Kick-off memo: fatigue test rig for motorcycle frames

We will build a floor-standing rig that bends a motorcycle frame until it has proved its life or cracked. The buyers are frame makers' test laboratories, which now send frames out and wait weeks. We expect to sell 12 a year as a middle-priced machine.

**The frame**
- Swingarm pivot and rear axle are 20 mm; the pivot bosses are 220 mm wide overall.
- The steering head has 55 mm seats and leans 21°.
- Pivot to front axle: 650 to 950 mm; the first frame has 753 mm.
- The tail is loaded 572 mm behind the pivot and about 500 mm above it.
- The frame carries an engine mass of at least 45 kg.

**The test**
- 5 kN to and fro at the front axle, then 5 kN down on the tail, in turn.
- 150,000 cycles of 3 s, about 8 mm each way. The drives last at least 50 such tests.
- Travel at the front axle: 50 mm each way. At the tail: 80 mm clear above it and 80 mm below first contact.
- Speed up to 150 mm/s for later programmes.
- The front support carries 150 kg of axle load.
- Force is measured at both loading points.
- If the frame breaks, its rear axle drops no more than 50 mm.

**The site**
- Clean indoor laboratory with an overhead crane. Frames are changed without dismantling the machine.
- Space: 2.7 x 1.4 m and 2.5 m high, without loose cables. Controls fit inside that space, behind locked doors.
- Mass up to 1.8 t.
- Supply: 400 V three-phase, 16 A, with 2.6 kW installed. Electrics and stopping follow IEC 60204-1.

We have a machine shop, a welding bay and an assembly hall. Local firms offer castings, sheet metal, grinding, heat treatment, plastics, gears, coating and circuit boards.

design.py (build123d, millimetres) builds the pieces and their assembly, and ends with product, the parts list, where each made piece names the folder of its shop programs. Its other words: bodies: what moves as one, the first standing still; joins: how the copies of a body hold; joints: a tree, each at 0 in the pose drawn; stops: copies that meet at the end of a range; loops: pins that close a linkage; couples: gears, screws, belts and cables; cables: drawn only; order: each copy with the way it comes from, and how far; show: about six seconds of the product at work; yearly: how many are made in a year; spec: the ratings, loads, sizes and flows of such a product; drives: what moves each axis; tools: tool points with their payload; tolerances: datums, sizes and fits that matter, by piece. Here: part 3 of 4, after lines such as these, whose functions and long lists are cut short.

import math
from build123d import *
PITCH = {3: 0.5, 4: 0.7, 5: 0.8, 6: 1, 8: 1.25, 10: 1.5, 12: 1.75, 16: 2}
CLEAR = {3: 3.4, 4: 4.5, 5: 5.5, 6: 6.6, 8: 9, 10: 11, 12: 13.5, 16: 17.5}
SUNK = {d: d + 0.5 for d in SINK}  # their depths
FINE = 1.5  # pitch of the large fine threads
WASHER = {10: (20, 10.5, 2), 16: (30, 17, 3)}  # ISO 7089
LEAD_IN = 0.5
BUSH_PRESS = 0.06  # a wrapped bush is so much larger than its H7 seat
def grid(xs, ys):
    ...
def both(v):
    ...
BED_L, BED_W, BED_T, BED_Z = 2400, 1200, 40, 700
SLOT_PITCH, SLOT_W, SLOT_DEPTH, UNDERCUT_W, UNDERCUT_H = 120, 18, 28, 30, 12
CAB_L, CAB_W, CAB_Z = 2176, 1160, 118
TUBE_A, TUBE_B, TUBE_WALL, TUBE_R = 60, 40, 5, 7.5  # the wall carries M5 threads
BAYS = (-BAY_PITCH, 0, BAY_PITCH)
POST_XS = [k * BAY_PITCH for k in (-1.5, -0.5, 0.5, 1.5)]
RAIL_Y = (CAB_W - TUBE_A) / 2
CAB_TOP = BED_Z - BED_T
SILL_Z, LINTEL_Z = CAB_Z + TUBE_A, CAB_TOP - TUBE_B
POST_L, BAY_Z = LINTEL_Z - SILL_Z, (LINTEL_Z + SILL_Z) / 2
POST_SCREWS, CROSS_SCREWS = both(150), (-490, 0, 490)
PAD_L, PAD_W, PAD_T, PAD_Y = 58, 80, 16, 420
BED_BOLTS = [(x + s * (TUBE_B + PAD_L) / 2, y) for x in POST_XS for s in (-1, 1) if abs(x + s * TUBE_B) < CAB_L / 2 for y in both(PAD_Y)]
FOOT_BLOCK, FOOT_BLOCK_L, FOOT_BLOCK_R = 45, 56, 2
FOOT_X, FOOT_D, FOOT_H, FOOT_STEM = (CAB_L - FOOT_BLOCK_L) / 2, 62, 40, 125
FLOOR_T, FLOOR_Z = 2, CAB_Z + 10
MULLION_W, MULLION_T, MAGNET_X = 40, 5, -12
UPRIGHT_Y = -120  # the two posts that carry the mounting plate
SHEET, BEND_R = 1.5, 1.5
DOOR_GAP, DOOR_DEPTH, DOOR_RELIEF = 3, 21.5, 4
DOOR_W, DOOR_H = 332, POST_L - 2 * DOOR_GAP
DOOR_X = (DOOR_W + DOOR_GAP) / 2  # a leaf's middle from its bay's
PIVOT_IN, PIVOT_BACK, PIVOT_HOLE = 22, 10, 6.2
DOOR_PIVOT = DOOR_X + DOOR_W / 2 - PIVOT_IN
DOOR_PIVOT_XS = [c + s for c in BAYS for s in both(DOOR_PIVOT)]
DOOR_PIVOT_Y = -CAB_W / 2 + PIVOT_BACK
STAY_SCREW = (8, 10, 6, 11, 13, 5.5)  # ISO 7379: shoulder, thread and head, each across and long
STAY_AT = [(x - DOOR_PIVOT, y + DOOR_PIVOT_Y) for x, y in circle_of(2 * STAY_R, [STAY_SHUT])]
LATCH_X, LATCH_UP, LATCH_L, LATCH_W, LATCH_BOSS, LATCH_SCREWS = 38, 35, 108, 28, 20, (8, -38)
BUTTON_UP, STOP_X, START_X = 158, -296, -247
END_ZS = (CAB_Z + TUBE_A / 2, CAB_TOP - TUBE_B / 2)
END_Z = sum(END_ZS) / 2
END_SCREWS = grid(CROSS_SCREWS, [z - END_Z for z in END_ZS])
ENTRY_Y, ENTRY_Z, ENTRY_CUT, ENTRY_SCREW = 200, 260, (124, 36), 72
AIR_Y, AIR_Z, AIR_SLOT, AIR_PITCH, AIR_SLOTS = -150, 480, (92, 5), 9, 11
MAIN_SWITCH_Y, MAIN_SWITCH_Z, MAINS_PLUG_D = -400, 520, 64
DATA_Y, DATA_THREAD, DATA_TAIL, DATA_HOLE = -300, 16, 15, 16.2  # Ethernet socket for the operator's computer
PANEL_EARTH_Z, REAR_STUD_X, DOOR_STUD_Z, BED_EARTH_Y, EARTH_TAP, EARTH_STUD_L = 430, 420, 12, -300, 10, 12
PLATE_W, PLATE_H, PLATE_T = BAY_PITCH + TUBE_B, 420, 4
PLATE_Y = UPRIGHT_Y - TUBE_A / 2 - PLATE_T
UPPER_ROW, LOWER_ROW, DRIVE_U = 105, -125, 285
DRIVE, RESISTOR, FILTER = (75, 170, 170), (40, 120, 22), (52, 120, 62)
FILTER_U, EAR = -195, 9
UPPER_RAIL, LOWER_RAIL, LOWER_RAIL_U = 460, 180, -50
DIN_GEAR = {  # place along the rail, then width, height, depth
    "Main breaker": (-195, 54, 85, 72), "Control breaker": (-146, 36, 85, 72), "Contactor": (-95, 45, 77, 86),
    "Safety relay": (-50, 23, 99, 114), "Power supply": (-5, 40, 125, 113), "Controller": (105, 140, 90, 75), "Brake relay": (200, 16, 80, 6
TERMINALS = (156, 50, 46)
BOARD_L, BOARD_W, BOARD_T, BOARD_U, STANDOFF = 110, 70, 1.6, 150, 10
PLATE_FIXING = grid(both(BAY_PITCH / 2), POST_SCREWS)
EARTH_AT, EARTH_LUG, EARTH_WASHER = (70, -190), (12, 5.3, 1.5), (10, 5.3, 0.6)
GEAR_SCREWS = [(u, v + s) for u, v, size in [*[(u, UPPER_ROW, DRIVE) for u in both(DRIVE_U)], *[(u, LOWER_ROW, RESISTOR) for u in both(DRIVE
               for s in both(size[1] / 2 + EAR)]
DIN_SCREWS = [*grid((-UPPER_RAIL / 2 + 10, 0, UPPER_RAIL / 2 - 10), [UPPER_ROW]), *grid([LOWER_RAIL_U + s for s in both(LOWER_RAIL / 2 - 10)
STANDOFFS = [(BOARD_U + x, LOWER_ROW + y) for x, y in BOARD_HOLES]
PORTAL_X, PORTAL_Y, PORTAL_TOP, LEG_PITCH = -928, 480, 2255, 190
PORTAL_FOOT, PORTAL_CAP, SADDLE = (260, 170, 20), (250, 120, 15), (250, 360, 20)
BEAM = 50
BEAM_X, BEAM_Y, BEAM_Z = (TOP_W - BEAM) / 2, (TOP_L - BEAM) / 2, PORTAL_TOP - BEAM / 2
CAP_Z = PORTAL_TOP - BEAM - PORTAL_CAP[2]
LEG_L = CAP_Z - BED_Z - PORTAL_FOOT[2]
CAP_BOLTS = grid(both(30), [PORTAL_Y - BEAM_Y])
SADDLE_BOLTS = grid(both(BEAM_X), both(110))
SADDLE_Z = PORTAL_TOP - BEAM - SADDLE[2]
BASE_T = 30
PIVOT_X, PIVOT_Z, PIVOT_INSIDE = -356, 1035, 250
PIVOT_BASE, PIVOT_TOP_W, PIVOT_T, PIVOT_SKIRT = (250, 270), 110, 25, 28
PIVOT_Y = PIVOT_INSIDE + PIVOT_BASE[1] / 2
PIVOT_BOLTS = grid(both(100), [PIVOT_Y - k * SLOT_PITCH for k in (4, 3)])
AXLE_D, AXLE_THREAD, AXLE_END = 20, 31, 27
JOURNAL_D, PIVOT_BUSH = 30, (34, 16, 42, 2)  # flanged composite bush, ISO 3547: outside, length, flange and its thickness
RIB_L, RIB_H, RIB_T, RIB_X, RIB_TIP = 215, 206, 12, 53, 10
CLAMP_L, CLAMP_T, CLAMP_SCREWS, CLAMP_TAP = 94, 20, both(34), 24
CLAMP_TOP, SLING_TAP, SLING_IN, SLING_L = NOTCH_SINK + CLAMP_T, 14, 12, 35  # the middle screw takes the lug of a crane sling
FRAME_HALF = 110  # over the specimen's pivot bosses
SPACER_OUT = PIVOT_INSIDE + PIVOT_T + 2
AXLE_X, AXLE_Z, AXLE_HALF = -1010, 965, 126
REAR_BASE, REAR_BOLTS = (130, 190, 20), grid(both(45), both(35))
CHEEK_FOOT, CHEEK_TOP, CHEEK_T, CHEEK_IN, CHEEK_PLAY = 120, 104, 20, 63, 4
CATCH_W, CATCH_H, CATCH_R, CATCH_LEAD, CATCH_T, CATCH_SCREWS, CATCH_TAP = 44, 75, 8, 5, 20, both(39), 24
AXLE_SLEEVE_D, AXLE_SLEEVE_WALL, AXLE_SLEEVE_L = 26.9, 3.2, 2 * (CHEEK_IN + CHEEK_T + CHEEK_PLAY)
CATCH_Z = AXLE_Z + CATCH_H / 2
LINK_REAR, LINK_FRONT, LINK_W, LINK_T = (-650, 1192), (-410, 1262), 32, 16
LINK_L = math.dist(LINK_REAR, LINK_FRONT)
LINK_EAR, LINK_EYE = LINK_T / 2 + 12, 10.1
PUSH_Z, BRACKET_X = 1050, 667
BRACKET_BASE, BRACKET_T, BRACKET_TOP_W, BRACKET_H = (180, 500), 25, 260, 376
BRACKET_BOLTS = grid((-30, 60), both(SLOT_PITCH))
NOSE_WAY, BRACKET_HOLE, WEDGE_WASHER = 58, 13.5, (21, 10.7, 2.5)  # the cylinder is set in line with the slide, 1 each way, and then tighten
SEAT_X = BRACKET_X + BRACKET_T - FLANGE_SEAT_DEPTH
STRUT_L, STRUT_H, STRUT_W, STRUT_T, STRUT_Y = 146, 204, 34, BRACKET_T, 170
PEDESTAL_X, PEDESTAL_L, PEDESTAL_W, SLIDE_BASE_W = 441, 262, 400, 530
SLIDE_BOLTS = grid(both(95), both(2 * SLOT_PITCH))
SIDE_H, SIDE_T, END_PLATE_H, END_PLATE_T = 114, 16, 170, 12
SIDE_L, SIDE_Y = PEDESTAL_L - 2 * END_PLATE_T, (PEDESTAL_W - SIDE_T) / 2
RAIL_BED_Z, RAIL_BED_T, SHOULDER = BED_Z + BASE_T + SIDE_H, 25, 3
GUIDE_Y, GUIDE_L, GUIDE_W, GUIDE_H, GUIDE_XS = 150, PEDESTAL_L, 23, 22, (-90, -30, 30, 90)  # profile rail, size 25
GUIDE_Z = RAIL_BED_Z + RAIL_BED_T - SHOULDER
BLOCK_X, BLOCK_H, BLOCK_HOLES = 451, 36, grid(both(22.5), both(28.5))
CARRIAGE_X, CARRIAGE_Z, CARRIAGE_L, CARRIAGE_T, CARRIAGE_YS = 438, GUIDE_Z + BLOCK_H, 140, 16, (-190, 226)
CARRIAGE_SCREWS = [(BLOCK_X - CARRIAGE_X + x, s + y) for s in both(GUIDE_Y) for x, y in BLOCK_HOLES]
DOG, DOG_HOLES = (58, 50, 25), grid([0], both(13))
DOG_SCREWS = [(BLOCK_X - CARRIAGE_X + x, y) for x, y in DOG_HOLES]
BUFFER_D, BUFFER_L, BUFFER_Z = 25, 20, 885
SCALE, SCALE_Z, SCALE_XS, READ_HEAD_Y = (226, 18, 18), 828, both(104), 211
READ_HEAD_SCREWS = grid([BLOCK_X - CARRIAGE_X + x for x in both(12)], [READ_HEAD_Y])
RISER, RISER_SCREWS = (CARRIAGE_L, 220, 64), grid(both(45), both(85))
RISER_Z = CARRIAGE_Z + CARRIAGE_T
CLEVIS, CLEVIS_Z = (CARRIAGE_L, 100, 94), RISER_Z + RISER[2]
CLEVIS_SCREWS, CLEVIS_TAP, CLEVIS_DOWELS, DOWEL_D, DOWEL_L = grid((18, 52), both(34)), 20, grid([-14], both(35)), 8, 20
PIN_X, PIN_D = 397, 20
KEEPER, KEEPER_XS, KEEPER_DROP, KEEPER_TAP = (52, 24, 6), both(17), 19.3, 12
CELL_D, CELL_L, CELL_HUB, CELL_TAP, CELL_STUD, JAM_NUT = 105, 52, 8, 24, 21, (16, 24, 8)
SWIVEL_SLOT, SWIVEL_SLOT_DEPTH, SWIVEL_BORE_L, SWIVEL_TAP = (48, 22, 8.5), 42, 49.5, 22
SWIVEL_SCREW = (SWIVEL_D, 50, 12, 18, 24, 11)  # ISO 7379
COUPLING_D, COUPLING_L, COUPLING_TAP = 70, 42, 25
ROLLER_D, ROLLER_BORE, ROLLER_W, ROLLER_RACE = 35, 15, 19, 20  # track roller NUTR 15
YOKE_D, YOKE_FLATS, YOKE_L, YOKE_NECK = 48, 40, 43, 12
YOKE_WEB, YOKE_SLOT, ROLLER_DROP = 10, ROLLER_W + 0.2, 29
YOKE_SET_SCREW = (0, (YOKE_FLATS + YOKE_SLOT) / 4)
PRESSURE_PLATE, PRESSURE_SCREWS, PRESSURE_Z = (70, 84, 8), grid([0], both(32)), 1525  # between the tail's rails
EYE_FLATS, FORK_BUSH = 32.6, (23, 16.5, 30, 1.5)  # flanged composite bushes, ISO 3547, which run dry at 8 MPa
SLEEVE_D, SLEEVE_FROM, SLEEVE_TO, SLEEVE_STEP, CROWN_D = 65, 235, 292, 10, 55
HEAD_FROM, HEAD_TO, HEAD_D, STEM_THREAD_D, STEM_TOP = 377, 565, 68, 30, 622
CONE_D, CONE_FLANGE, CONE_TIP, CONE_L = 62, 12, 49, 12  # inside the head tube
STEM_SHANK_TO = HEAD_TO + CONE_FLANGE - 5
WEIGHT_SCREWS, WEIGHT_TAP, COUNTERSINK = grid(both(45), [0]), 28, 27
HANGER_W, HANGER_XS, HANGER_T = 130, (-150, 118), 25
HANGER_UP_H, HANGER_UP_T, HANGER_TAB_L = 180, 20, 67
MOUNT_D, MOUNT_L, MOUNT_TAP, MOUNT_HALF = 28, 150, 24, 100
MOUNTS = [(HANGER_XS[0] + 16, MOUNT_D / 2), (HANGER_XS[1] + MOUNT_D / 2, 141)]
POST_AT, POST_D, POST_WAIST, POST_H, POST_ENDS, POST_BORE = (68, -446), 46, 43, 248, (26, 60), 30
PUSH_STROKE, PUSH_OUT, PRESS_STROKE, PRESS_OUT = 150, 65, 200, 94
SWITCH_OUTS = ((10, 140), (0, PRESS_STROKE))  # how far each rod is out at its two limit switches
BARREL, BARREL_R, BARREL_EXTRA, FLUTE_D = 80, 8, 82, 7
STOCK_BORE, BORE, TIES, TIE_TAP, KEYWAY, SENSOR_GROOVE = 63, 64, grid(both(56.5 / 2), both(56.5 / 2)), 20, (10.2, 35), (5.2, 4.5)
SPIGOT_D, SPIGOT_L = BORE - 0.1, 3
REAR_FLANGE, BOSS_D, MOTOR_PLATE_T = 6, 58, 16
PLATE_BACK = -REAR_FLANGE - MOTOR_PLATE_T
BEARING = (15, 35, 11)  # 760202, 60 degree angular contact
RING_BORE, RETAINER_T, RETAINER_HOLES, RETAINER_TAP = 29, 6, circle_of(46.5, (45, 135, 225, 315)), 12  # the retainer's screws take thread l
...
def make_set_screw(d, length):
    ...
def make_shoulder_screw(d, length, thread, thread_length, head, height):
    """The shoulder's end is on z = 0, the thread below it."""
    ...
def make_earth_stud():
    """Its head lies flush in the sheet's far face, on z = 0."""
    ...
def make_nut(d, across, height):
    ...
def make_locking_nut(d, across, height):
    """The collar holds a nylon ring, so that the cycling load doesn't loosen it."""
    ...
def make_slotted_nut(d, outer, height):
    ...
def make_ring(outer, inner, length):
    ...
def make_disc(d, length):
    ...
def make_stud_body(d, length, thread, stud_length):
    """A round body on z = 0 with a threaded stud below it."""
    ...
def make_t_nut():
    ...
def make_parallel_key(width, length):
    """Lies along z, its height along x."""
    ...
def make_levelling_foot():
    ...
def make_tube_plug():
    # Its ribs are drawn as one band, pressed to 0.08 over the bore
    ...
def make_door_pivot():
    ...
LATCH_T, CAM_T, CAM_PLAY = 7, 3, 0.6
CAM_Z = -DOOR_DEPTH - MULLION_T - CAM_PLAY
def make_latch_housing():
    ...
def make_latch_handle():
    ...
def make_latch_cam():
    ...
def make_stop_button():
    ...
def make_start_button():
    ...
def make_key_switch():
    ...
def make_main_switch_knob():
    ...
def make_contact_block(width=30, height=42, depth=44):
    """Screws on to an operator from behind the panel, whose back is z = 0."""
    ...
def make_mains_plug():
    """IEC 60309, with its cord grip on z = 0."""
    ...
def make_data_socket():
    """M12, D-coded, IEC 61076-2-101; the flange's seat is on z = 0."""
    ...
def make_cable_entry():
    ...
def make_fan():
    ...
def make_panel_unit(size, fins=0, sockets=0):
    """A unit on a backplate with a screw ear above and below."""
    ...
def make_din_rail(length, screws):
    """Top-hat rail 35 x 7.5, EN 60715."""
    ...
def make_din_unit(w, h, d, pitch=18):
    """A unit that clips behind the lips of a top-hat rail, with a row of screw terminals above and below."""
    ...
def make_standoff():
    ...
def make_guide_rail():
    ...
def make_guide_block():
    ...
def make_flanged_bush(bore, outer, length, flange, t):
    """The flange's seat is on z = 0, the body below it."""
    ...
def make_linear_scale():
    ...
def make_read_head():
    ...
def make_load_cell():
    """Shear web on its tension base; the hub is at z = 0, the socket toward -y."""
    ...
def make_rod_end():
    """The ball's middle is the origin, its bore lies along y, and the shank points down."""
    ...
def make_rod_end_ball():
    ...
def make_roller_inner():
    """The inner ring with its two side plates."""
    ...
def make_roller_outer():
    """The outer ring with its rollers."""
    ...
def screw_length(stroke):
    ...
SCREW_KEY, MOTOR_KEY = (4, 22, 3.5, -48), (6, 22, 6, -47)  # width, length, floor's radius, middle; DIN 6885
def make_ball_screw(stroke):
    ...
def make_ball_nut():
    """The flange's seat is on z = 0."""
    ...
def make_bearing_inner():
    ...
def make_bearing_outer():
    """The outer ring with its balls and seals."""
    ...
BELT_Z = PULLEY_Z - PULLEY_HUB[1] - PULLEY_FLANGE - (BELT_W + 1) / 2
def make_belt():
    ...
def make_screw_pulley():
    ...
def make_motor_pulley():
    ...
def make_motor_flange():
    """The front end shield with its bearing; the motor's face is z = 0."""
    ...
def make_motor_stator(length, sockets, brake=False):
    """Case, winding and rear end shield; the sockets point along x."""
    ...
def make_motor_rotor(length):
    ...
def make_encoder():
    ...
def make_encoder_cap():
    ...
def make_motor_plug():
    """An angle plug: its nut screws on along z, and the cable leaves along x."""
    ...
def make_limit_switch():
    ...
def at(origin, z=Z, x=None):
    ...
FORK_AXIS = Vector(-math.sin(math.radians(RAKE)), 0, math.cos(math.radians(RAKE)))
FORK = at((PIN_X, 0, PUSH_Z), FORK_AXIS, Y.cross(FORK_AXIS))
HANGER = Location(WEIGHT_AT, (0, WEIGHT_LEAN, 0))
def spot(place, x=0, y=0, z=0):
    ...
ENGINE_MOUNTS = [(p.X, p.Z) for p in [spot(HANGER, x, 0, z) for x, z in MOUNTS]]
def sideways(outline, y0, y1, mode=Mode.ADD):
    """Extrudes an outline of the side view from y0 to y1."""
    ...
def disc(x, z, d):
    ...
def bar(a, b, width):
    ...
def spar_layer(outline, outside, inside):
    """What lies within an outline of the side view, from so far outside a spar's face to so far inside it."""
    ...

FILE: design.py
def make_test_frame():
    """Two forged spars with a ridge along each, joined by head tube, cross tubes and tail."""
    with BuildPart() as spar:
        add(spar_layer(rounded(FRAME_OUTLINE), 0, FRAME_WALL))
        for field in (*[rounded(corners) for corners in FRAME_FIELDS], bar(*HANGER_GROOVE)):
            add(spar_layer(field, FRAME_RECESS, FRAME_RECESS), mode=Mode.SUBTRACT)
        for x, z, length, width, lean in FRAME_WINDOWS:
            with BuildSketch(Plane.XZ):
                with Locations((x, z)):
                    Ellipse(length / 2, width / 2, rotation=lean)
            extrude(amount=-150, mode=Mode.SUBTRACT)
        for outline, hole, y in FRAME_LUGS:
            sideways(rounded([(*c, 5) for c in outline]) - disc(*hole, 9), y, y + 12)
        for x, z in FLANGE_HOLES:
            sideways(disc(x, z, FLANGE_HOLE), 0, 150, Mode.SUBTRACT)
        for x, z in TANK_BOSSES:
            with Locations((x, TANK_BOSS_Y, z)):
                Cylinder(TANK_BOSS[0] / 2, TANK_BOSS[1], align=DOWN)
            holes(level(z), [(x, TANK_BOSS_Y)], 6, 12)
        sideways(disc(PIVOT_X, PIVOT_Z, BOSS_OD + 4), ARM_HALF, FRAME_HALF)
        for x, z in ENGINE_MOUNTS:
            sideways(disc(x, z, 30), MOUNT_L / 2, MOUNT_HALF)
            sideways(disc(x, z, 20), MOUNT_HALF, 150, Mode.SUBTRACT)
        tail = rounded(TAIL_OUTLINE)
        for a, b in TAIL_SLOTS:
            tail -= bar(a, b, 14)
        sideways(tail, TAIL_Y, TAIL_Y + TAIL_T)
        sideways(bar(*SEAT_RAIL, 14), TAIL_Y + 8, TAIL_Y + 38)
        sideways(bar(FRAME_TIES[1][:2], LINK_FRONT, LINK_W), LINK_T / 2, LINK_EAR)
    with BuildPart() as frame:
        add([spar.part, mirror(spar.part, Plane.XZ, mode=Mode.PRIVATE)])
        for x, z, d, half in FRAME_TIES:
            sideways(disc(x, z, d), -half, half)
        sideways(oblong(72, TAIL_BRIDGE, 3, (PORTAL_X, PRESSURE_Z - TAIL_BRIDGE / 2)), -TAIL_Y - 2, TAIL_Y + 2)
        holes(face_at((PORTAL_X, 0, PRESSURE_Z)), PRESSURE_SCREWS, CLEAR[6], TAIL_BRIDGE)
        sideways(bar((75, 1478), (170, 1556), 14), -27, 27)
        with Locations(FORK * Pos(0, 0, HEAD_FROM)):
            Cylinder(HEAD_D / 2, HEAD_TO - HEAD_FROM, align=UP)
        with BuildSketch(Plane(FORK * Rot(90, 0, 0))):
            seat = [(HEAD_D / 2 + 2, -60), (HEAD_D / 2 + 2, 0), (CROWN_D / 2, 0), (CONE_TIP / 2, CONE_L)]
            Polygon((0, HEAD_FROM - 60), *[(r, HEAD_FROM + s) for r, s in seat], *[(r, HEAD_TO - s) for r, s in seat[::-1]], (0, HEAD_TO + 60), align=None)
        revolve(axis=Axis(FORK.position, FORK_AXIS), mode=Mode.SUBTRACT)
        sideways(disc(PIVOT_X, PIVOT_Z, AXLE_D + 0.05), -150, 150, Mode.SUBTRACT)
        sideways(disc(*LINK_FRONT, 10.2), -LINK_EAR, LINK_EAR, Mode.SUBTRACT)
        for x, z in ENGINE_MOUNTS:
            sideways(disc(x, z, CLEAR[10]), -150, 150, Mode.SUBTRACT)
    return frame.part


def make_test_swingarm():
    with BuildPart() as arm:
        loft([Plane.YZ.offset(x) * oblong(y1 - y0, z1 - z0, 0.4 * (y1 - y0), ((y0 + y1) / 2, (z0 + z1) / 2)) for x, y0, y1, z0, z1 in ARM_ROWS])
        sideways(disc(AXLE_X, AXLE_Z, 46), AXLE_SLEEVE_L / 2, AXLE_HALF)
        sideways(rounded(ARM_LUG) - disc(*ARM_LUG_HOLE), *ARM_LUG_YS)
        tower = rounded(TOWER_OUTLINE) - disc(*LINK_REAR, 10.2)
        for window in TOWER_WINDOWS:
            tower -= disc(*window)
    with BuildPart() as swingarm:
        add([arm.part, mirror(arm.part, Plane.XZ, mode=Mode.PRIVATE)])
        sideways(rounded([(-712, 1108, 14), (-455, 1078, 14), (-455, 1010, 14), (-690, 985, 30)]), -68, 68)
        sideways(rounded(CHAIN_RIB), *CHAIN_RIB_YS)
        for y in (-LINK_EAR, LINK_T / 2):
            sideways(tower, y, y + LINK_EAR - LINK_T / 2)
        sideways(disc(PIVOT_X, PIVOT_Z, BOSS_OD), -ARM_HALF, ARM_HALF)
        for x, z in ((PIVOT_X, PIVOT_Z), (AXLE_X, AXLE_Z)):
            sideways(disc(x, z, AXLE_D + 0.05), -150, 150, Mode.SUBTRACT)
    return swingarm.part


# ================================================================ where things stand
FRONT = -CAB_W / 2
PUSH = at((SEAT_X + FRONT_FLANGE[2] + PUSH_STROKE + BARREL_EXTRA, 0, PUSH_Z), -X, -Z)
PRESS = at((PORTAL_X, 0, SADDLE_Z + HOUSING_BACK), -Z, -Y)
CYLINDERS = (PUSH, PRESS)
BARREL_ENDS = (PUSH * Pos(0, 0, PUSH_STROKE + BARREL_EXTRA), PRESS * Pos(0, 0, PRESS_STROKE + BARREL_EXTRA))
FRONT_CAPS = (BARREL_ENDS[0], BARREL_ENDS[1] * Rot(0, 0, 90))
PISTONS = (PUSH * Pos(0, 0, PISTON_Z + PUSH_OUT), PRESS * Pos(0, 0, PISTON_Z + PRESS_OUT))
ROD_ENDS = [p * Pos(0, 0, PISTON_L + stroke + ROD_EXTRA) for p, stroke in zip(PISTONS, (PUSH_STROKE, PRESS_STROKE))]
CELLS = (ROD_ENDS[0], ROD_ENDS[1] * Pos(0, 0, COUPLING_L) * Rot(0, 0, 180))
SWIVEL = at((SWIVEL_X, 0, PUSH_Z), -X, -Y)
YOKE = at(spot(CELLS[1], z=CELL_L + YOKE_NECK), -Z)
ROLLER = YOKE * at((0, 0, ROLLER_DROP), Y)
TAIL = Pos(PORTAL_X, 0, PRESSURE_Z)
MOTORS = (PUSH * Pos(CENTRES, 0, -REAR_FLANGE), PRESS * Pos(CENTRES, 0, -REAR_FLANGE) * Rot(0, 0, 90))
COVERS = [c * Pos(0, 0, HOUSING_BACK - between - COVER_T) for c, between in zip(CYLINDERS, (0, SADDLE[2]))]
PLUG_TURNS = ((160, -127), (-60, -60))  # the plugs' tails, from the motor's tail end
PLUGS = [[m * at((MOTOR / 2 + 2, 0, z), X, Z) * Rot(0, 0, turn) for z, turn in zip(zs, turns)] for m, zs, turns in zip(MOTORS, (SERVO_SOCKETS, BRAKE_MOTOR_SOCKETS), PLUG_TURNS)]
LIMIT_SWITCHES = [c * Pos(0, SENSOR_GROOVE[1] - 3 - BARREL / 2, PISTON_Z + PISTON_L / 2 - 15 + s) for c, outs in zip(CYLINDERS, SWITCH_OUTS) for s in outs]
PIVOT_BRACKETS = [at((PIVOT_X, s * PIVOT_Y, BED_Z), Z, X * -s) for s in (-1, 1)]
PIVOT_BLOCKS = [at((PIVOT_X, s * (PIVOT_INSIDE + PIVOT_T), PIVOT_Z), Y * -s, X * s) for s in (-1, 1)]
BLOCK_TOPS = [Pos(PIVOT_X, y, PIVOT_Z + CLAMP_TOP) for y in both(PIVOT_INSIDE + PIVOT_T / 2)]
CATCH_BARS = [Pos(AXLE_X, y, CATCH_Z) for y in both(CHEEK_IN + CHEEK_T / 2)]
BRACKET = Pos(BRACKET_X + BRACKET_BASE[0] / 2, 0, BED_Z)
PEDESTAL, REAR_SUPPORT = Pos(PEDESTAL_X, 0, BED_Z), Pos(AXLE_X, 0, BED_Z)
CARRIAGE, CLEVIS_PLACE = Pos(CARRIAGE_X, 0, CARRIAGE_Z), Pos(CARRIAGE_X, 0, CLEVIS_Z)
T_BOLTS = [spot(place, x, y) for place, bolts in (*[(b, PIVOT_BOLTS) for b in PIVOT_BRACKETS], (PEDESTAL, SLIDE_BOLTS), (BRACKET, BRACKET_BOLTS)) for x, y in bolts]
LEFT_LEAVES = [at((c - DOOR_X, FRONT, BAY_Z), Y, X) for c in BAYS]
RIGHT_LEAVES = [at((c + DOOR_X, FRONT, BAY_Z), Y, -X) for c in BAYS]
LATCHES = [at((c + LATCH_X, FRONT, BAY_Z + LATCH_UP), -Y) for c in BAYS]
CONTROLS = [at((x, FRONT, BAY_Z + BUTTON_UP), -Y) for x in (STOP_X, START_X, DOOR_X)]
ENDS = [at((s * (CAB_L / 2 + SHEET), 0, END_Z), X * -s, Y * -s) for s in (-1, 1)]
ENTRIES = [at((s * (CAB_L / 2 + SHEET), ENTRY_Y, ENTRY_Z), X * s, Y * s) for s in (-1, 1)]
MAIN_SWITCH = at((CAB_L / 2 + SHEET, MAIN_SWITCH_Y, MAIN_SWITCH_Z), X)
DATA_SOCKET = at((CAB_L / 2 + SHEET, DATA_Y, MAIN_SWITCH_Z), X)
MAINS_PLUG = at((1160, 450, MAINS_PLUG_D / 2), Y)
GEAR = at((0, PLATE_Y, BAY_Z), -Y)  # the face of the mounting plate
EARTH_STUDS = [GEAR * Pos(*EARTH_AT), *[at((s * CAB_L / 2, MAIN_SWITCH_Y, PANEL_EARTH_Z), X * -s, Y * -s) for s in (-1, 1)], at((REAR_STUD_X, CAB_W / 2, BAY_Z), -Y),
               *[leaf * at((SHEET - DOOR_W / 2, 0, DOOR_STUD_Z), X, -Z) for leaf in (*LEFT_LEAVES, *RIGHT_LEAVES)]]  # mounting plate, ends, rear, leaves
EARTH_SCREWS = [*[at((x, FRONT + TUBE_A, BAY_Z), Y) for x in POST_XS], at((POST_XS[2] + TUBE_B / 2, CROSS_SCREWS[0], END_ZS[0]), X), at((0, BED_EARTH_Y, CAB_TOP), -Z)]  # posts, frame, bed
EARTHS = [*EARTH_STUDS, *EARTH_SCREWS]
PLATE_LUG, FAN_LUG, SWITCH_LUG, REAR_LUG, DOOR_LUG, POST_LUG, FRAME_LUG, BED_LUG = 0, 1, 2, 3, 4, 10, 14, 15  # their places in EARTHS
LINK_WAY = Vector(LINK_FRONT[0] - LINK_REAR[0], 0, LINK_FRONT[1] - LINK_REAR[1]).normalized()


def put(piece, place, points, z=0, normal=Z):
    """Copies of a piece at points of a pattern."""
    return [place * at((x, y, z), normal) * piece for x, y in points]


def each(piece, places, offset=Location()):
    return [place * offset * piece for place in places]


def pattern(piece, places, points, z=0, normal=Z):
    return [copy for place in places for copy in put(piece, place, points, z, normal)]


def din(name):
    return GEAR * Pos(DIN_GEAR[name][0], UPPER_ROW) * make_din_unit(*DIN_GEAR[name][1:])


if __name__ == "__main__":
    WORLD = Location()

    feet = grid(both(FOOT_X), both(RAIL_Y))
    panel_screw, gear_screw, m12x40, m8x20, m8x30 = make_button_screw(5, 10), make_button_screw(4, 6), make_cap_screw(12, 40), make_cap_screw(8, 20), make_cap_screw(8, 30)
    m10x40 = make_cap_screw(10, 40)
    motor_flange, encoder, encoder_cap, motor_plug, m20_nut = make_motor_flange(), make_encoder(), make_encoder_cap(), make_motor_plug(), make_locking_nut(AXLE_D, 30, 18)
    assembly = Compound(children=[
        Pos(0, 0, BED_Z) * make_bed(),  # Bed-1
        *put(m12x40, WORLD, BED_BOLTS, BED_Z - SUNK[12]),  # Bed screw
        *each(make_top_rail(), [at((0, s * RAIL_Y, END_ZS[1]), Z, X * -s) for s in (-1, 1)]),  # Top rail
        *each(make_bottom_rail(), [at((0, s * RAIL_Y, END_ZS[0]), Z, X * -s) for s in (-1, 1)]),  # Bottom rail
        *each(make_front_post(), [at((x, -RAIL_Y, BAY_Z), Y, Z) for x in POST_XS]),  # Front post
        *each(make_rear_post(), [*[at((x, RAIL_Y, BAY_Z), Y, Z) for x in POST_XS], *[at((x, UPRIGHT_Y, BAY_Z), -Y, Z) for x in POST_XS[1:3]]]),  # Rear post
        *each(make_top_cross_rail(), [at((x, 0, END_ZS[1]), X * math.copysign(1, x)) for x in POST_XS]),  # Top cross rail
        *each(make_bottom_cross_rail(), [at((x, 0, END_ZS[0]), X * math.copysign(1, x)) for x in POST_XS]),  # Bottom cross rail
        *put(make_bed_pad(), WORLD, BED_BOLTS, CAB_TOP - PAD_T),  # Bed pad
        *put(make_foot_block(), WORLD, feet, CAB_Z + TUBE_WALL + FOOT_BLOCK / 2),  # Foot block
        *each(make_mullion(), [at((c, FRONT + DOOR_DEPTH + MULLION_T, BAY_Z), -Y) for c in BAYS]),  # Mullion
        *put(make_floor_sheet(), WORLD, grid(BAYS, [0]), FLOOR_Z),  # Floor sheet
        *put(make_levelling_foot(), WORLD, feet),  # Levelling foot
        *put(make_nut(16, 24, 8), WORLD, feet, CAB_Z - 8),  # Foot nut
        *each(make_tube_plug(), [at((s * CAB_L / 2, y, END_ZS[1]), X * s) for s in (-1, 1) for y in both(RAIL_Y)]),  # Tube plug
        *each(make_plain_door(), LEFT_LEAVES[::2]),  # Plain door
        *each(make_latch_door(), RIGHT_LEAVES[::2]),  # Latch door
        LEFT_LEAVES[1] * make_button_door(),  # Button door-1
        RIGHT_LEAVES[1] * make_key_door(),  # Key door-1
        *each(make_door_pivot(), [at((x, DOOR_PIVOT_Y, z), way) for z, way in ((SILL_Z, Z), (LINTEL_Z, -Z)) for x in DOOR_PIVOT_XS]),  # Door pivot
        Pos(-DOOR_PIVOT, DOOR_PIVOT_Y, SILL_Z + DOOR_GAP + SHEET) * make_door_stay(),  # Door stay-1
        *put(make_shoulder_screw(*STAY_SCREW), WORLD, STAY_AT, SILL_Z),  # Stay screw
        *put(make_ring(12, PIVOT_HOLE, DOOR_GAP), WORLD, grid(DOOR_PIVOT_XS, [DOOR_PIVOT_Y]), SILL_Z),  # Door washer
        *each(make_stud_body(12, DOOR_DEPTH - SHEET, 4, MULLION_T), [at((c + MAGNET_X, FRONT + DOOR_DEPTH, BAY_Z), -Y) for c in BAYS]),  # Door magnet
        *each(make_latch_housing(), LATCHES),  # Latch housing
        *each(make_latch_handle(), LATCHES),  # Latch handle
        *each(make_latch_cam(), LATCHES, Pos(0, 0, CAM_Z - CAM_T)),  # Latch cam
        *pattern(panel_screw, LATCHES, [(0, 0)], CAM_Z - CAM_T, -Z),  # Cam screw
        *pattern(gear_screw, LATCHES, grid([0], [y - LATCH_UP for y in LATCH_SCREWS]), -SHEET, -Z),  # Latch screw
        CONTROLS[0] * make_stop_button(),  # Stop button-1
        CONTROLS[1] * make_start_button(),  # Start button-1
        CONTROLS[2] * make_key_switch(),  # Key switch-1
        *each(make_contact_block(), CONTROLS, Pos(0, 0, -SHEET)),  # Contact block
        at((0, CAB_W / 2, BAY_Z), Y) * make_rear_panel(),  # Rear panel-1
        *put(panel_screw, at((0, CAB_W / 2, BAY_Z), Y), grid(POST_XS, POST_SCREWS), SHEET),  # Rear screw
        ENDS[0] * make_fan_panel(),  # Fan panel-1
        ENDS[1] * make_switch_panel(),  # Switch panel-1
        *pattern(panel_screw, ENDS, END_SCREWS, 0, -Z),  # End screw
        ENDS[0] * Pos(AIR_Y, AIR_Z - END_Z, SHEET) * make_fan(),  # Fan-1
        *put(make_button_screw(5, 12), ENDS[0], FAN_SCREWS, 0, -Z),  # Fan screw
        *each(make_cable_entry(), ENTRIES),  # Cable entry
        *pattern(make_button_screw(4, 10), ENTRIES, grid(both(ENTRY_SCREW), [0]), -SHEET, -Z),  # Entry screw
        MAIN_SWITCH * make_main_switch_knob(),  # Main switch knob-1
        MAIN_SWITCH * Pos(0, 0, -SHEET) * make_contact_block(48, 54, 66),  # Main switch-1
        DATA_SOCKET * make_data_socket(),  # Data socket-1
        DATA_SOCKET * at((0, 0, -SHEET), -Z) * make_nut(DATA_THREAD, 19, 3),  # Data socket nut-1
        MAINS_PLUG * make_mains_plug(),  # Mains plug-1
        GEAR * Pos(0, 0, -PLATE_T) * make_mounting_plate(),  # Mounting plate-1
        *put(panel_screw, GEAR, PLATE_FIXING),  # Plate screw
        *put(make_panel_unit(DRIVE, 5, 4), GEAR, grid(both(DRIVE_U), [UPPER_ROW])),  # Servo drive
        *put(make_panel_unit(RESISTOR, 5), GEAR, grid(both(DRIVE_U), [LOWER_ROW])),  # Braking resistor
        GEAR * Pos(FILTER_U, LOWER_ROW) * make_panel_unit(FILTER),  # Mains filter-1
        *put(gear_screw, GEAR, GEAR_SCREWS, 2),  # Gear screw
        GEAR * Pos(0, UPPER_ROW) * make_din_rail(UPPER_RAIL, [x for x, y in DIN_SCREWS[:3]]),  # Upper DIN rail-1
        GEAR * Pos(LOWER_RAIL_U, LOWER_ROW) * make_din_rail(LOWER_RAIL, [x - LOWER_RAIL_U for x, y in DIN_SCREWS[3:]]),  # Lower DIN rail-1
        *put(gear_screw, GEAR, DIN_SCREWS, 1),  # DIN rail screw
        din("Main breaker"),  # Main breaker-1
        din("Control breaker"),  # Control breaker-1
        din("Contactor"),  # Contactor-1
        din("Safety relay"),  # Safety relay-1
        din("Power supply"),  # Power supply-1
        din("Controller"),  # Controller-1
        din("Brake relay"),  # Brake relay-1
        GEAR * Pos(LOWER_RAIL_U, LOWER_ROW) * make_din_unit(*TERMINALS, 8),  # Terminal row-1
        *put(make_standoff(), GEAR, STANDOFFS),  # Standoff
        GEAR * Pos(BOARD_U, LOWER_ROW, STANDOFF) * make_amplifier_board(),  # Amplifier board-1
        *put(make_button_screw(3, 6), GEAR, STANDOFFS, STANDOFF + BOARD_T),  # Board screw
        *each(make_earth_stud(), [place * Pos(0, 0, -(SHEET if k else PLATE_T)) for k, place in enumerate(EARTH_STUDS)]),  # Earth stud
        *each(make_ring(*EARTH_WASHER), EARTHS),  # Earth washer
        *each(make_ring(*EARTH_LUG), EARTHS, Pos(0, 0, EARTH_WASHER[2])),  # Earth lug
        *each(make_nut(5, 8, 4.7), EARTH_STUDS, Pos(0, 0, EARTH_WASHER[2] + EARTH_LUG[2])),  # Earth nut
        *each(panel_screw, EARTH_SCREWS, Pos(0, 0, EARTH_WASHER[2] + EARTH_LUG[2])),  # Earth screw
        *put(make_portal_foot(), WORLD, grid([PORTAL_X], both(PORTAL_Y)), BED_Z),  # Portal foot
        *put(m12x40, WORLD, PORTAL_BOLTS, BED_Z + PORTAL_FOOT[2]),  # Portal screw
        *each(make_portal_post(), [at((PORTAL_X + s * LEG_PITCH / 2, y, CAP_Z - LEG_L / 2), X * -s, Z) for y in both(PORTAL_Y) for s in (-1, 1)]),  # Portal post
        *each(make_portal_cap(), [at((PORTAL_X, s * PORTAL_Y, CAP_Z), Z, X * -s) for s in (-1, 1)]),  # Portal cap
        *each(make_long_beam(), [at((PORTAL_X + s * BEAM_X, 0, BEAM_Z), Z, Y * s) for s in (-1, 1)]),  # Long beam
        *each(make_short_beam(), [at((PORTAL_X, s * BEAM_Y, BEAM_Z), Z, X * -s) for s in (-1, 1)]),  # Short beam
        *put(m12x40, Pos(PORTAL_X, 0), grid([x for x, y in CAP_BOLTS], both(BEAM_Y)), PORTAL_TOP - BEAM + TUBE_WALL),  # Beam screw
        Pos(PORTAL_X, 0, SADDLE_Z) * make_saddle(),  # Saddle-1
        *put(make_cap_screw(12, 25), Pos(PORTAL_X, 0), SADDLE_BOLTS, PORTAL_TOP - BEAM + TUBE_WALL),  # Saddle screw
        *put(make_cap_screw(8, 35), Pos(PORTAL_X, 0), SADDLE_HOLES, SADDLE_Z + SADDLE[2]),  # Hanging screw
        *put(make_t_nut(), WORLD, [(p.X, p.Y) for p in T_BOLTS], BED_Z - SLOT_DEPTH + UNDERCUT_H),  # T nut
        *put(make_ring(*WASHER[16]), WORLD, [(p.X, p.Y) for p in T_BOLTS], BED_Z + BASE_T),  # Fixture washer
        *put(make_cap_screw(16, 55), WORLD, [(p.X, p.Y) for p in T_BOLTS], BED_Z + BASE_T + WASHER[16][2]),  # Fixture screw
        *each(make_pivot_base(), PIVOT_BRACKETS),  # Pivot base
        *each(make_pivot_upright(), PIVOT_BRACKETS, at((0, PIVOT_BASE[1] / 2, BASE_T), -Y)),  # Pivot upright
        *each(make_pivot_rib(), [b * at((x + RIB_T / 2, PIVOT_BASE[1] / 2 - PIVOT_T, BASE_T), -X, -Y) for b in PIVOT_BRACKETS for x in both(RIB_X)]),  # Pivot rib
        *each(make_pivot_block(), PIVOT_BLOCKS),  # Pivot block
        *pattern(make_ring(*WASHER[10]), BLOCK_TOPS, grid(CLAMP_SCREWS, [0])),  # Clamp washer
        *pattern(m10x40, BLOCK_TOPS, grid(CLAMP_SCREWS, [0]), WASHER[10][2]),  # Clamp screw
        *each(make_cap_screw(10, SLING_L), BLOCK_TOPS, Pos(0, 0, SLING_L - SLING_IN)),  # Sling screw
        *each(make_nut(10, 16, 8.4), BLOCK_TOPS),  # Sling nut
        at((PIVOT_X, 0, PIVOT_Z), Y) * make_pivot_shaft(),  # Pivot shaft-1
        *each(make_pivot_spacer(), [at((PIVOT_X, s * FRAME_HALF, PIVOT_Z), Y * s) for s in (-1, 1)]),  # Pivot spacer
        *each(make_flanged_bush(JOURNAL_D, *PIVOT_BUSH), PIVOT_BLOCKS, Pos(0, 0, PIVOT_T)),  # Pivot bush
        *each(m20_nut, [at((PIVOT_X, s * SPACER_OUT, PIVOT_Z), Y * s) for s in (-1, 1)]),  # Pivot nut
        REAR_SUPPORT * make_rear_base(),  # Rear base-1
        *each(make_rear_cheek(), [REAR_SUPPORT * at((0, s * CHEEK_IN, REAR_BASE[2]), Y * s, X * -s) for s in (-1, 1)]),  # Rear cheek
        *put(m12x40, REAR_SUPPORT, REAR_BOLTS, REAR_BASE[2]),  # Support screw
        *each(make_catch_bar(), CATCH_BARS),  # Catch bar
        *pattern(m10x40, CATCH_BARS, grid(CATCH_SCREWS, [0]), CATCH_T),  # Catch screw
        BRACKET * make_bracket_base(),  # Bracket base-1
        at((BRACKET_X, 0, BED_Z + BASE_T), X) * make_bracket_upright(),  # Bracket upright-1
        *each(make_bracket_strut(), [at((BRACKET_X + BRACKET_T, y + STRUT_T / 2, BED_Z + BASE_T), -Y) for y in both(STRUT_Y)]),  # Bracket strut
        *put(make_ring(*WEDGE_WASHER), FRONT_CAPS[0], FRONT_MOUNTS, FRONT_FLANGE[2] + SEAT_X - BRACKET_X),  # Cylinder washer
        *put(make_cap_screw(10, 40), FRONT_CAPS[0], FRONT_MOUNTS, FRONT_FLANGE[2] + SEAT_X - BRACKET_X + WEDGE_WASHER[2]),  # Cylinder screw
        PEDESTAL * make_slide_base(),  # Slide base-1
        PEDESTAL * at((0, SIDE_T / 2 - SIDE_Y, BASE_T + SIDE_H / 2), -Y) * make_near_side(),  # Near side-1
        PEDESTAL * at((0, SIDE_Y - SIDE_T / 2, BASE_T + SIDE_H / 2), Y, -X) * make_far_side(),  # Far side-1
        *each(make_pedestal_end(), [PEDESTAL * at((s * SIDE_L / 2, 0, BASE_T), X * s, Y * s) for s in (-1, 1)]),  # Pedestal end
        Pos(PEDESTAL_X, 0, RAIL_BED_Z) * make_rail_bed(),  # Rail bed-1
        *put(make_cap_screw(8, 40), Pos(PEDESTAL_X, 0), RAIL_BED_SCREWS, RAIL_BED_Z + RAIL_BED_T),  # Rail bed screw
        *put(make_guide_rail(), WORLD, grid([PEDESTAL_X], both(GUIDE_Y)), GUIDE_Z),  # Guide rail
        *put(make_guide_block(), WORLD, grid([BLOCK_X], both(GUIDE_Y)), GUIDE_Z),  # Guide block
        *put(make_cap_screw(6, 25), Pos(PEDESTAL_X, 0), GUIDE_SCREWS, GUIDE_Z + GUIDE_H - 9),  # Guide screw
        *each(make_stud_body(BUFFER_D, BUFFER_L, 6, END_PLATE_T), [at((PEDESTAL_X + s * SIDE_L / 2, 0, BUFFER_Z), X * -s) for s in (-1, 1)]),  # Rubber buffer
        at((PEDESTAL_X, PEDESTAL_W / 2, SCALE_Z), Y) * make_linear_scale(),  # Linear scale-1
        *put(make_cap_screw(4, 25), at((PEDESTAL_X, PEDESTAL_W / 2, SCALE_Z), Y), grid(SCALE_XS, [0]), SCALE[2] - SUNK[4]),  # Scale screw
        Pos(BLOCK_X, READ_HEAD_Y, CARRIAGE_Z) * make_read_head(),  # Read head-1
        *put(make_cap_screw(4, 25), CARRIAGE, READ_HEAD_SCREWS, CARRIAGE_T),  # Read head screw
        CARRIAGE * make_carriage_plate(),  # Carriage plate-1
        *put(m8x30, CARRIAGE, CARRIAGE_SCREWS, CARRIAGE_T),  # Carriage screw
        Pos(BLOCK_X, 0, CARRIAGE_Z - DOG[2]) * make_stop_dog(),  # Stop dog-1
        *put(make_button_screw(8, 40), CARRIAGE, DOG_SCREWS, -DOG[2], -Z),  # Dog screw
        Pos(CARRIAGE_X, 0, RISER_Z) * make_riser(),  # Riser-1
        *put(make_cap_screw(12, 65), CLEVIS_PLACE, RISER_SCREWS, -SUNK[12]),  # Riser screw
        CLEVIS_PLACE * make_clevis(),  # Clevis-1
        *put(make_disc(DOWEL_D, DOWEL_L), CLEVIS_PLACE, CLEVIS_DOWELS, -DOWEL_L / 2),  # Clevis dowel
        *put(make_cap_screw(10, 100), CLEVIS_PLACE, CLEVIS_SCREWS, CLEVIS[2] - SUNK[10]),  # Clevis screw
        at((PIN_X, -CLEVIS[1] / 2, PUSH_Z), Y) * make_fork_pin(),  # Fork pin-1
        at((PIN_X, CLEVIS[1] / 2, PUSH_Z - KEEPER_DROP), Y) * make_keeper(),  # Keeper-1
        *put(make_cap_screw(6, 16), at((PIN_X, CLEVIS[1] / 2, PUSH_Z - KEEPER_DROP), Y), grid(KEEPER_XS, [0]), KEEPER[2]),  # Keeper screw
        SWIVEL * make_rod_end(),  # Rod end-1
        SWIVEL * make_rod_end_ball(),  # Rod end ball-1
        *put(make_shoulder_screw(*SWIVEL_SCREW), CLEVIS_PLACE, SWIVEL_AT, CLEVIS[2] - SWIVEL_BORE_L),  # Rod end screw
        *each(make_load_cell(), CELLS),  # Load cell
        *each(make_nut(*JAM_NUT), CELLS, Pos(0, 0, CELL_L)),  # Rod nut
        ROD_ENDS[1] * make_rod_coupling(),  # Rod coupling-1
        YOKE * make_roller_fork(),  # Roller fork-1
        ROLLER * make_roller_pin(),  # Roller pin-1
        *put(make_set_screw(5, 6), YOKE, [YOKE_SET_SCREW], ROLLER_DROP + ROLLER_BORE / 2 + 6),  # Roller set screw
        ROLLER * make_roller_inner(),  # Roller inner-1
        ROLLER * make_roller_outer(),  # Roller outer-1
        PUSH * make_push_barrel(),  # Push barrel-1
        PRESS * make_press_barrel(),  # Press barrel-1
        PISTONS[0] * Pos(0, 0, PISTON_L) * make_push_rod(),  # Push rod-1
        PISTONS[1] * Pos(0, 0, PISTON_L) * make_press_rod(),  # Press rod-1
        PUSH * make_ball_screw(PUSH_STROKE),  # Push ball screw-1
        PRESS * make_ball_screw(PRESS_STROKE),  # Press ball screw-1
        PISTONS[0] * make_ball_nut(),  # Push ball nut-1
        PISTONS[1] * make_ball_nut(),  # Press ball nut-1
        *each(make_piston(), PISTONS),  # Piston
        *pattern(make_button_screw(6, 20), PISTONS, NUT_HOLES, -NUT_FLANGE[1], -Z),  # Nut screw
        *each(make_ring(WEAR_RING[0] + 2 * STRIP_T, *WEAR_RING), [p * Pos(0, 0, z) for p in PISTONS for z in WEAR_RING_ZS]),  # Wear ring
        *each(make_guide_key(), PISTONS, at((-GUIDE_KEY_R, 0, PISTON_L / 2), -X, Z)),  # Guide key
        *each(make_disc(*MAGNET), PISTONS, at((0, MAGNET[1] + LEAD_IN - PISTON_D / 2, PISTON_L / 2), -Y)),  # Piston magnet
        *each(make_rear_cap(), CYLINDERS),  # Rear cap
        *each(make_ring(*BUMPER), CYLINDERS, Pos(0, 0, SPIGOT_L)),  # Bumper
        *each(make_bearing_inner(), [c * Pos(0, 0, -k * BEARING[2]) for c in CYLINDERS for k in (1, 2)]),  # Bearing inner
        *each(make_bearing_outer(), [c * Pos(0, 0, -k * BEARING[2]) for c in CYLINDERS for k in (1, 2)]),  # Bearing outer
        *each(make_bearing_retainer(), CYLINDERS, Pos(0, 0, PLATE_BACK - RETAINER_T)),  # Bearing retainer
        *pattern(make_cap_screw(5, 16), CYLINDERS, RETAINER_HOLES, PLATE_BACK - RETAINER_T, -Z),  # Retainer screw
        *each(make_slotted_nut(BEARING[0], 24, 8.6), CYLINDERS, at((0, 0, PLATE_BACK), -Z)),  # Bearing nut
        *each(make_front_cap(), FRONT_CAPS),  # Front cap
        *each(make_ring(*FRONT_BUMPER), FRONT_CAPS, Pos(0, 0, -SPIGOT_L - FRONT_BUMPER[2])),  # Front bumper
        *each(make_ring(GUIDE_BUSH[0] + BUSH_PRESS, ROD_D + 0.04, GUIDE_BUSH[1]), FRONT_CAPS, Pos(0, 0, BUSH_Z)),  # Rod bush
        *each(make_ring(WIPER[0] + WIPER_PRESS, WIPER_LIP, WIPER[1]), FRONT_CAPS, Pos(0, 0, NOSE_END - WIPER[1])),  # Rod wiper
        *pattern(m8x20, FRONT_CAPS, TIES, FRONT_FLANGE[2] - SUNK[8]),  # Front tie screw
        *each(make_motor_plate(), CYLINDERS, at((0, 0, -REAR_FLANGE), -Z)),  # Motor plate
        *pattern(m8x30, CYLINDERS, TIES, PLATE_BACK + SUNK[8], -Z),  # Rear tie screw
        *pattern(m8x30, CYLINDERS, MOTOR_SCREWS, MOTOR_FLANGE_T - REAR_FLANGE),  # Motor screw
        *pattern(make_nut(8, 13, 6.8), CYLINDERS, MOTOR_SCREWS, PLATE_BACK + SUNK[8], -Z),  # Motor nut
        *each(make_belt_housing(), CYLINDERS, Pos(0, 0, HOUSING_BACK)),  # Belt housing
        *pattern(make_cap_screw(6, 55), CYLINDERS, HOUSING_SCREWS, HOUSING_BACK + SUNK[6], -Z),  # Housing screw
        *each(make_belt_cover(), COVERS),  # Belt cover
        *pattern(panel_screw, COVERS, COVER_SCREWS, 0, -Z),  # Cover screw
        *each(make_screw_pulley(), CYLINDERS, Pos(0, 0, PULLEY_Z)),  # Screw pulley
        *each(make_motor_pulley(), CYLINDERS, Pos(CENTRES, 0, PULLEY_Z)),  # Motor pulley
        *each(make_belt(), CYLINDERS, Pos(0, 0, BELT_Z)),  # Belt
        *each(make_parallel_key(*SCREW_KEY[:2]), CYLINDERS, Pos(SCREW_KEY[2], 0, SCREW_KEY[3])),  # Screw key
        *each(make_parallel_key(*MOTOR_KEY[:2]), CYLINDERS, Pos(CENTRES + MOTOR_KEY[2], 0, MOTOR_KEY[3])),  # Motor key
        *each(make_set_screw(5, 6), [c * at((x, d / 2 + 6, PULLEY_Z - PULLEY_HUB[1] / 2), Y) for c in CYLINDERS for x, d in ((0, SCREW_END[0]), (CENTRES, MOTOR_SHAFT[0]))]),  # Pulley set screw
        MOTORS[0] * motor_flange,  # Servo flange-1
        MOTORS[0] * make_motor_stator(SERVO_L, SERVO_SOCKETS),  # Servo stator-1
        MOTORS[0] * make_motor_rotor(SERVO_L),  # Servo rotor-1
        MOTORS[0] * Pos(0, 0, SERVO_L - MOTOR_CAP) * encoder,  # Servo encoder-1
        MOTORS[0] * Pos(0, 0, SERVO_L - MOTOR_CAP) * encoder_cap,  # Servo cap-1
        MOTORS[1] * motor_flange,  # Brake motor flange-1
        MOTORS[1] * make_motor_stator(BRAKE_MOTOR_L, BRAKE_MOTOR_SOCKETS, True),  # Brake motor stator-1
        MOTORS[1] * Rot(0, 0, -90) * make_motor_rotor(BRAKE_MOTOR_L),  # Brake motor rotor-1
        MOTORS[1] * Pos(0, 0, BRAKE_MOTOR_L - MOTOR_CAP - 60) * make_ring(82, 15.2, 40),  # Brake motor brake-1

        MOTORS[1] * Pos(0, 0, BRAKE_MOTOR_L - MOTOR_CAP) * encoder,  # Brake motor encoder-1
        MOTORS[1] * Pos(0, 0, BRAKE_MOTOR_L - MOTOR_CAP) * encoder_cap,  # Brake motor cap-1
        PLUGS[0][0] * motor_plug,  # Power plug-1
        PLUGS[1][0] * motor_plug,  # Power and brake plug-1
        *each(motor_plug, [p[1] for p in PLUGS]),  # Encoder plug
        *each(make_limit_switch(), LIMIT_SWITCHES),  # Limit switch
        *each(make_stud_body(8, 5, 5, 5), CYLINDERS, at((PORT_X, -BARREL / 2, BREATHER_Z), -Y)),  # Breather
        *each(make_button_screw(6, 6), CYLINDERS, at((PORT_X, -BARREL / 2, GREASE_Z), -Y)),  # Grease plug
        FORK * make_fork_leg(),  # Fork leg-1
        *each(make_flanged_bush(PIN_D, *FORK_BUSH), [FORK * at((0, s * EYE_FLATS / 2, 0), Y * s) for s in (-1, 1)]),  # Fork bush
        FORK * make_fork_stem(),  # Fork stem-1
        FORK * at((0, 0, HEAD_TO), -Z) * make_steering_cone(),  # Steering cone-1
        FORK * Pos(0, 0, HEAD_TO + CONE_FLANGE) * make_locking_nut(STEM_THREAD_D, 46, 21),  # Stem nut-1
        WORLD * make_test_frame(),  # Test frame-1
        WORLD * make_test_swingarm(),  # Test swingarm-1
        TAIL * make_pressure_plate(),  # Pressure plate-1
        *put(make_cap_screw(6, 30), TAIL, PRESSURE_SCREWS, PRESSURE_PLATE[2]),  # Pressure screw
        *put(make_locking_nut(6, 10, 5.2), TAIL, PRESSURE_SCREWS, -TAIL_BRIDGE, -Z),  # Pressure nut
        at((AXLE_X, 0, AXLE_Z), Y) * make_rear_axle(),  # Rear axle-1
        at((AXLE_X, 0, AXLE_Z), Y) * make_axle_sleeve(),  # Axle sleeve-1
        *each(m20_nut, [at((AXLE_X, s * AXLE_HALF, AXLE_Z), Y * s) for s in (-1, 1)]),  # Axle nut
        at(Vector(LINK_REAR[0], LINK_T / 2, LINK_REAR[1]) + LINK_WAY * LINK_L / 2, -Y, LINK_WAY) * make_damper_link(),  # Damper link-1
        *each(make_hexagon_bolt(10, 55, 16, 6.4), [at((x, -LINK_EAR, z), -Y) for x, z in (LINK_REAR, LINK_FRONT)]),  # Link bolt
        *each(make_locking_nut(10, 16, 8.4), [at((x, LINK_EAR, z), Y) for x, z in (LINK_REAR, LINK_FRONT)]),  # Link nut
        HANGER * make_weight(),  # Weight-1
        HANGER * at((0, 0, 0), -Z) * make_hanger_floor(),  # Hanger floor-1
        HANGER * at((HANGER_XS[1], 0, HANGER_UP_H / 2), -X, Z) * make_hanger_upright(),  # Hanger upright-1
        HANGER * Pos(HANGER_XS[1] - HANGER_UP_T + HANGER_TAB_L / 2, 0, HANGER_UP_H) * make_hanger_tab(),  # Hanger tab-1
        *each(make_hanger_bar(), [HANGER * at((x, 0, z), Y) for x, z in MOUNTS]),  # Hanger bar
        *put(make_countersunk_screw(12, 50), HANGER, WEIGHT_SCREWS, -HANGER_T, -Z),  # Weight screw
        *each(make_cap_screw(10, 45), [at((x, s * MOUNT_HALF, z), Y * s) for s in (-1, 1) for x, z in ENGINE_MOUNTS]),  # Engine screw
        Pos(*POST_AT, BED_Z) * make_spare_post(),  # Spare post-1
    ])


# ================================================================ product
def copies(name, last, first=1):
    return [f"{name}-{k}" for k in range(first, last + 1)]


def of(k, *items):
    """The copies in unit k (from 0) of pieces that each unit has once, or (name, count) times."""
    counted = [item if isinstance(item, tuple) else (item, 1) for item in items]
    return [copy for name, n in counted for copy in copies(name, (k + 1) * n, k * n + 1)]


def thread(male, d, z0, z1, point=(0, 0), pitch=None):
    return {"male": male, "d": d, "pitch": pitch or PITCH[d], "from": [*point, z0], "to": [*point, z1]}


def across(male, d, a, b, pitch=None):
    return {"male": male, "d": d, "pitch": pitch or PITCH[d], "from": list(a), "to": list(b)}


def made(material, finish, *names, **more):
    return {name: {"folder": name.lower().replace(" ", "_"), "material": material, "finish": finish, **more} for name in names}


def bought(what, material, finish, grams, *threads, **more):
    return {"bought": what, "material": material, "finish": finish, "grams": grams, **({"threads": list(threads)} if threads else {}), **more}


def standard(what, *names, finish="blackened steel"):
    return {name: {"bought": what, "finish": finish} for name in names}


STEEL, ALLOY, ALUMINIUM = "mild steel S235", "alloy steel 42CrMo4", "aluminium 6061-T6"  # the alloy bar comes quenched and tempered, yield 650 MPa or more
DARK, LIGHT, YELLOW, BLACK, BLACK_PAINT = "#3c4043 paint", "#a4a9a6 paint", "#d9a908 paint", "blackened steel", "#111214 paint"
SERVO = "AC servo motor, 110 flange, 1.2 kW, 4 N m, 3000 rpm, 400 V, with 17-bit absolute encoder"
BRAKE_MOTOR = SERVO + " and 24 V spring brake 8 N m"
GUIDE = f"profile rail and carriage 25, flanged, with grease nipple, {GUIDE_L} long, 26.5 kN"
THRUST_BEARING = "angular contact ball bearing 760202, 15 x 35 x 11, sealed, 12.5 kN"
LATCH = "cabinet lever latch with cylinder lock and key, 108 x 28"
ROD_END = "rod end M16, male, ISO 12240-4, steel on PTFE, 21.6 kN"
TRACK_ROLLER = "track roller NUTR 15, 15 x 35 x 19, crowned, sealed and greased, 15 kN"
SCALE_UNIT = "magnetic linear scale with read head, 170 mm, 5 um, 24 V"


def motor_pieces(name, what, sockets, grams):
    return {
        f"{name} flange": bought(what, "aluminium", "aluminium", 900),
        f"{name} stator": bought(what, "steel", "black paint", grams, *[across(True, SOCKET[0], (MOTOR / 2 + 2, 0, z), (MOTOR / 2 + SOCKET[1], 0, z), 1) for z in sockets]),
        f"{name} rotor": bought(what, "steel", "bright steel", 1500),
        f"{name} encoder": bought(what, "aluminium", "aluminium", 80),
        f"{name} cap": bought(what, "aluminium", "black paint", 120)}


def ball_screw_pieces(name, stroke):
    what = f"ball screw and short flanged nut 20 x 5 with funnel nipple, thread {screw_length(stroke)} long, 14.5 kN"
    return {f"{name} ball screw": bought(what, "bearing steel", "bright steel", round(2.3 * screw_length(stroke) + 70), thread(True, BEARING[0], -SCREW_JOURNAL, PLATE_BACK, pitch=1)),
            f"{name} ball nut": bought(what, "bearing steel", "grey steel", 300)}


OPERATOR_THREAD, BLOCK_THREAD = thread(True, 22, -1, -16, pitch=FINE), thread(False, 22, 0, -17, pitch=FINE)
PLUG_THREAD = thread(False, SOCKET[0], 0, SOCKET[1] - 2, pitch=1)
PULLEY_THREADS = [across(False, 5, (0, d / 2, -PULLEY_HUB[1] / 2), (0, PULLEY_HUB[0] / 2, -PULLEY_HUB[1] / 2)) for d in (SCREW_END[0], MOTOR_SHAFT[0])]

PIECES = {
    **made(STEEL, "bright steel", "Bed"),
    **made(STEEL, DARK, "Top rail", "Bottom rail", "Front post", "Rear post", "Top cross rail", "Bottom cross rail", "Bed pad", "Foot block", "Mullion", "Floor sheet",
           "Portal foot", "Portal post", "Portal cap", "Long beam", "Short beam", "Saddle", "Rear base", "Rear cheek"),
    **made("steel DC01", LIGHT, "Plain door", "Latch door", "Button door", "Key door", "Door stay", "Rear panel", "Fan panel", "Switch panel"),
    **made("galvanised steel DX51D", "zinc steel", "Mounting plate"),
    **made("FR4", "green plastic", "Amplifier board"),
    **made(STEEL, YELLOW, "Pivot base", "Pivot upright", "Pivot rib", "Bracket base", "Bracket upright", "Bracket strut"),
    **made(STEEL, BLACK_PAINT, "Slide base", "Near side", "Far side", "Pedestal end", "Weight", "Hanger floor", "Hanger upright", "Hanger tab", "Hanger bar"),
    **made(STEEL, BLACK, "Catch bar", "Rail bed", "Carriage plate", "Stop dog", "Riser", "Keeper", "Damper link", "Axle sleeve", "Spare post"),
    **made("steel C45", BLACK, "Bearing retainer", "Pivot block", "Clevis"),
    **made(ALLOY, BLACK, "Pivot shaft", "Pivot spacer", "Rear axle", "Fork leg", "Steering cone"),
    **made(ALLOY, "bright steel", "Roller fork", threads=[thread(True, 16, 0, -CELL_STUD - YOKE_NECK)]),
    **made("hardened shaft steel", "ground steel", "Roller pin"),
    **made("wear steel 450 HB", BLACK, "Pressure plate"),
    **made(ALLOY, BLACK, "Rod coupling", threads=[thread(False, 16, 0, COUPLING_TAP), thread(True, 16, COUPLING_L, COUPLING_L + CELL_STUD)]),
    **made(ALLOY, "grey steel", "Fork stem", threads=[thread(True, STEM_THREAD_D, STEM_SHANK_TO, STEM_TOP, pitch=FINE)]),
    **made("case-hardening steel 16MnCr5", "ground steel", "Fork pin"),
    **made("aluminium 6063-T6", "aluminium", "Push barrel", "Press barrel"),
    **{k: v for name, stroke in (("Push rod", PUSH_STROKE), ("Press rod", PRESS_STROKE)) for k, v in
       made("steel C45", "chrome", name, threads=[thread(True, ROD_THREAD_D, 0, -ROD_THREAD_L, pitch=FINE), thread(True, 16, stroke + ROD_EXTRA, stroke + ROD_EXTRA + CELL_STUD)]).items()},
    **made("aluminium 7075-T6", "aluminium", "Piston", threads=[thread(False, ROD_THREAD_D, NUT_L, PISTON_L, pitch=FINE)]),
    **made("acetal (POM)", "white plastic", "Guide key"),
    **made("steel C45", BLACK_PAINT, "Rear cap"),
    **made(ALUMINIUM, BLACK_PAINT, "Front cap", "Belt housing"),
    **made(ALUMINIUM, "aluminium", "Motor plate"),
    **made("steel DC01", BLACK_PAINT, "Belt cover"),

    "Test frame": bought("motorcycle frame under test", "aluminium", "#7b7d7b paint", 14000, prop=True),
    "Test swingarm": bought("swingarm of the frame under test", "aluminium", "#747674 paint", 7000, prop=True),
    **motor_pieces("Servo", SERVO, SERVO_SOCKETS, 2900),
    **motor_pieces("Brake motor", BRAKE_MOTOR, BRAKE_MOTOR_SOCKETS, 3400),
    "Brake motor brake": bought(BRAKE_MOTOR, "steel", "blackened steel", 1100),
    **ball_screw_pieces("Push", PUSH_STROKE),
    **ball_screw_pieces("Press", PRESS_STROKE),
    "Power plug": bought("M23 angle power plug, 6 poles, keyed, 630 V 28 A", "zinc", "orange plastic", 110, PLUG_THREAD),
    "Power and brake plug": bought("M23 angle power plug, 8 poles, keyed, 630 V 28 A", "zinc", "black plastic", 110, PLUG_THREAD),
    "Encoder plug": bought("M23 angle signal plug, 12 poles, keyed", "zinc", "black plastic", 100, PLUG_THREAD),
    "Bearing inner": bought(THRUST_BEARING, "bearing steel", "ground steel", 15),
    "Bearing outer": bought(THRUST_BEARING, "bearing steel", "ground steel", 35),
    "Bearing nut": bought("self-locking slotted nut GUK M15 x 1, with nylon ring", "steel", BLACK, 15, thread(False, BEARING[0], 0, 8.6, pitch=1)),
    "Stem nut": bought("self-locking nylon-insert nut M30 x 1.5, DIN 985", "steel", BLACK, 210, thread(False, STEM_THREAD_D, 0, 21, pitch=FINE)),
    "Screw pulley": bought("timing pulley HTD 5M, 36 teeth, 20 mm belt, no flanges, bore 12, keyway", "aluminium", "aluminium", 170, PULLEY_THREADS[0]),
    "Motor pulley": bought("timing pulley HTD 5M, 24 teeth, 20 mm belt, bore 19, keyway", "steel", BLACK, 170, PULLEY_THREADS[1]),
    "Belt": bought("timing belt HTD 5M, 20 wide, endless, 380 long, 76 teeth", "rubber", "black rubber", 26, flexible=True),
    "Screw key": bought("parallel key DIN 6885 A 4 x 4 x 22", "steel", "bright steel", 3),
    "Motor key": bought("parallel key DIN 6885 A 6 x 6 x 22", "steel", "bright steel", 6),
    "Wear ring": bought(f"PTFE guide strip 6 x 1.5, cut for a {BORE} bore", "PTFE", "#d8cf9a plastic", 4, flexible=True),
    "Piston magnet": {"bought": "MAGNET 8x4"},
    "Bumper": bought("polyurethane buffer ring 35 x 25 x 6", "rubber", "#8a2a1e rubber", 4),
    "Front bumper": bought("polyurethane buffer ring 58 x 44 x 6", "rubber", "#8a2a1e rubber", 8),
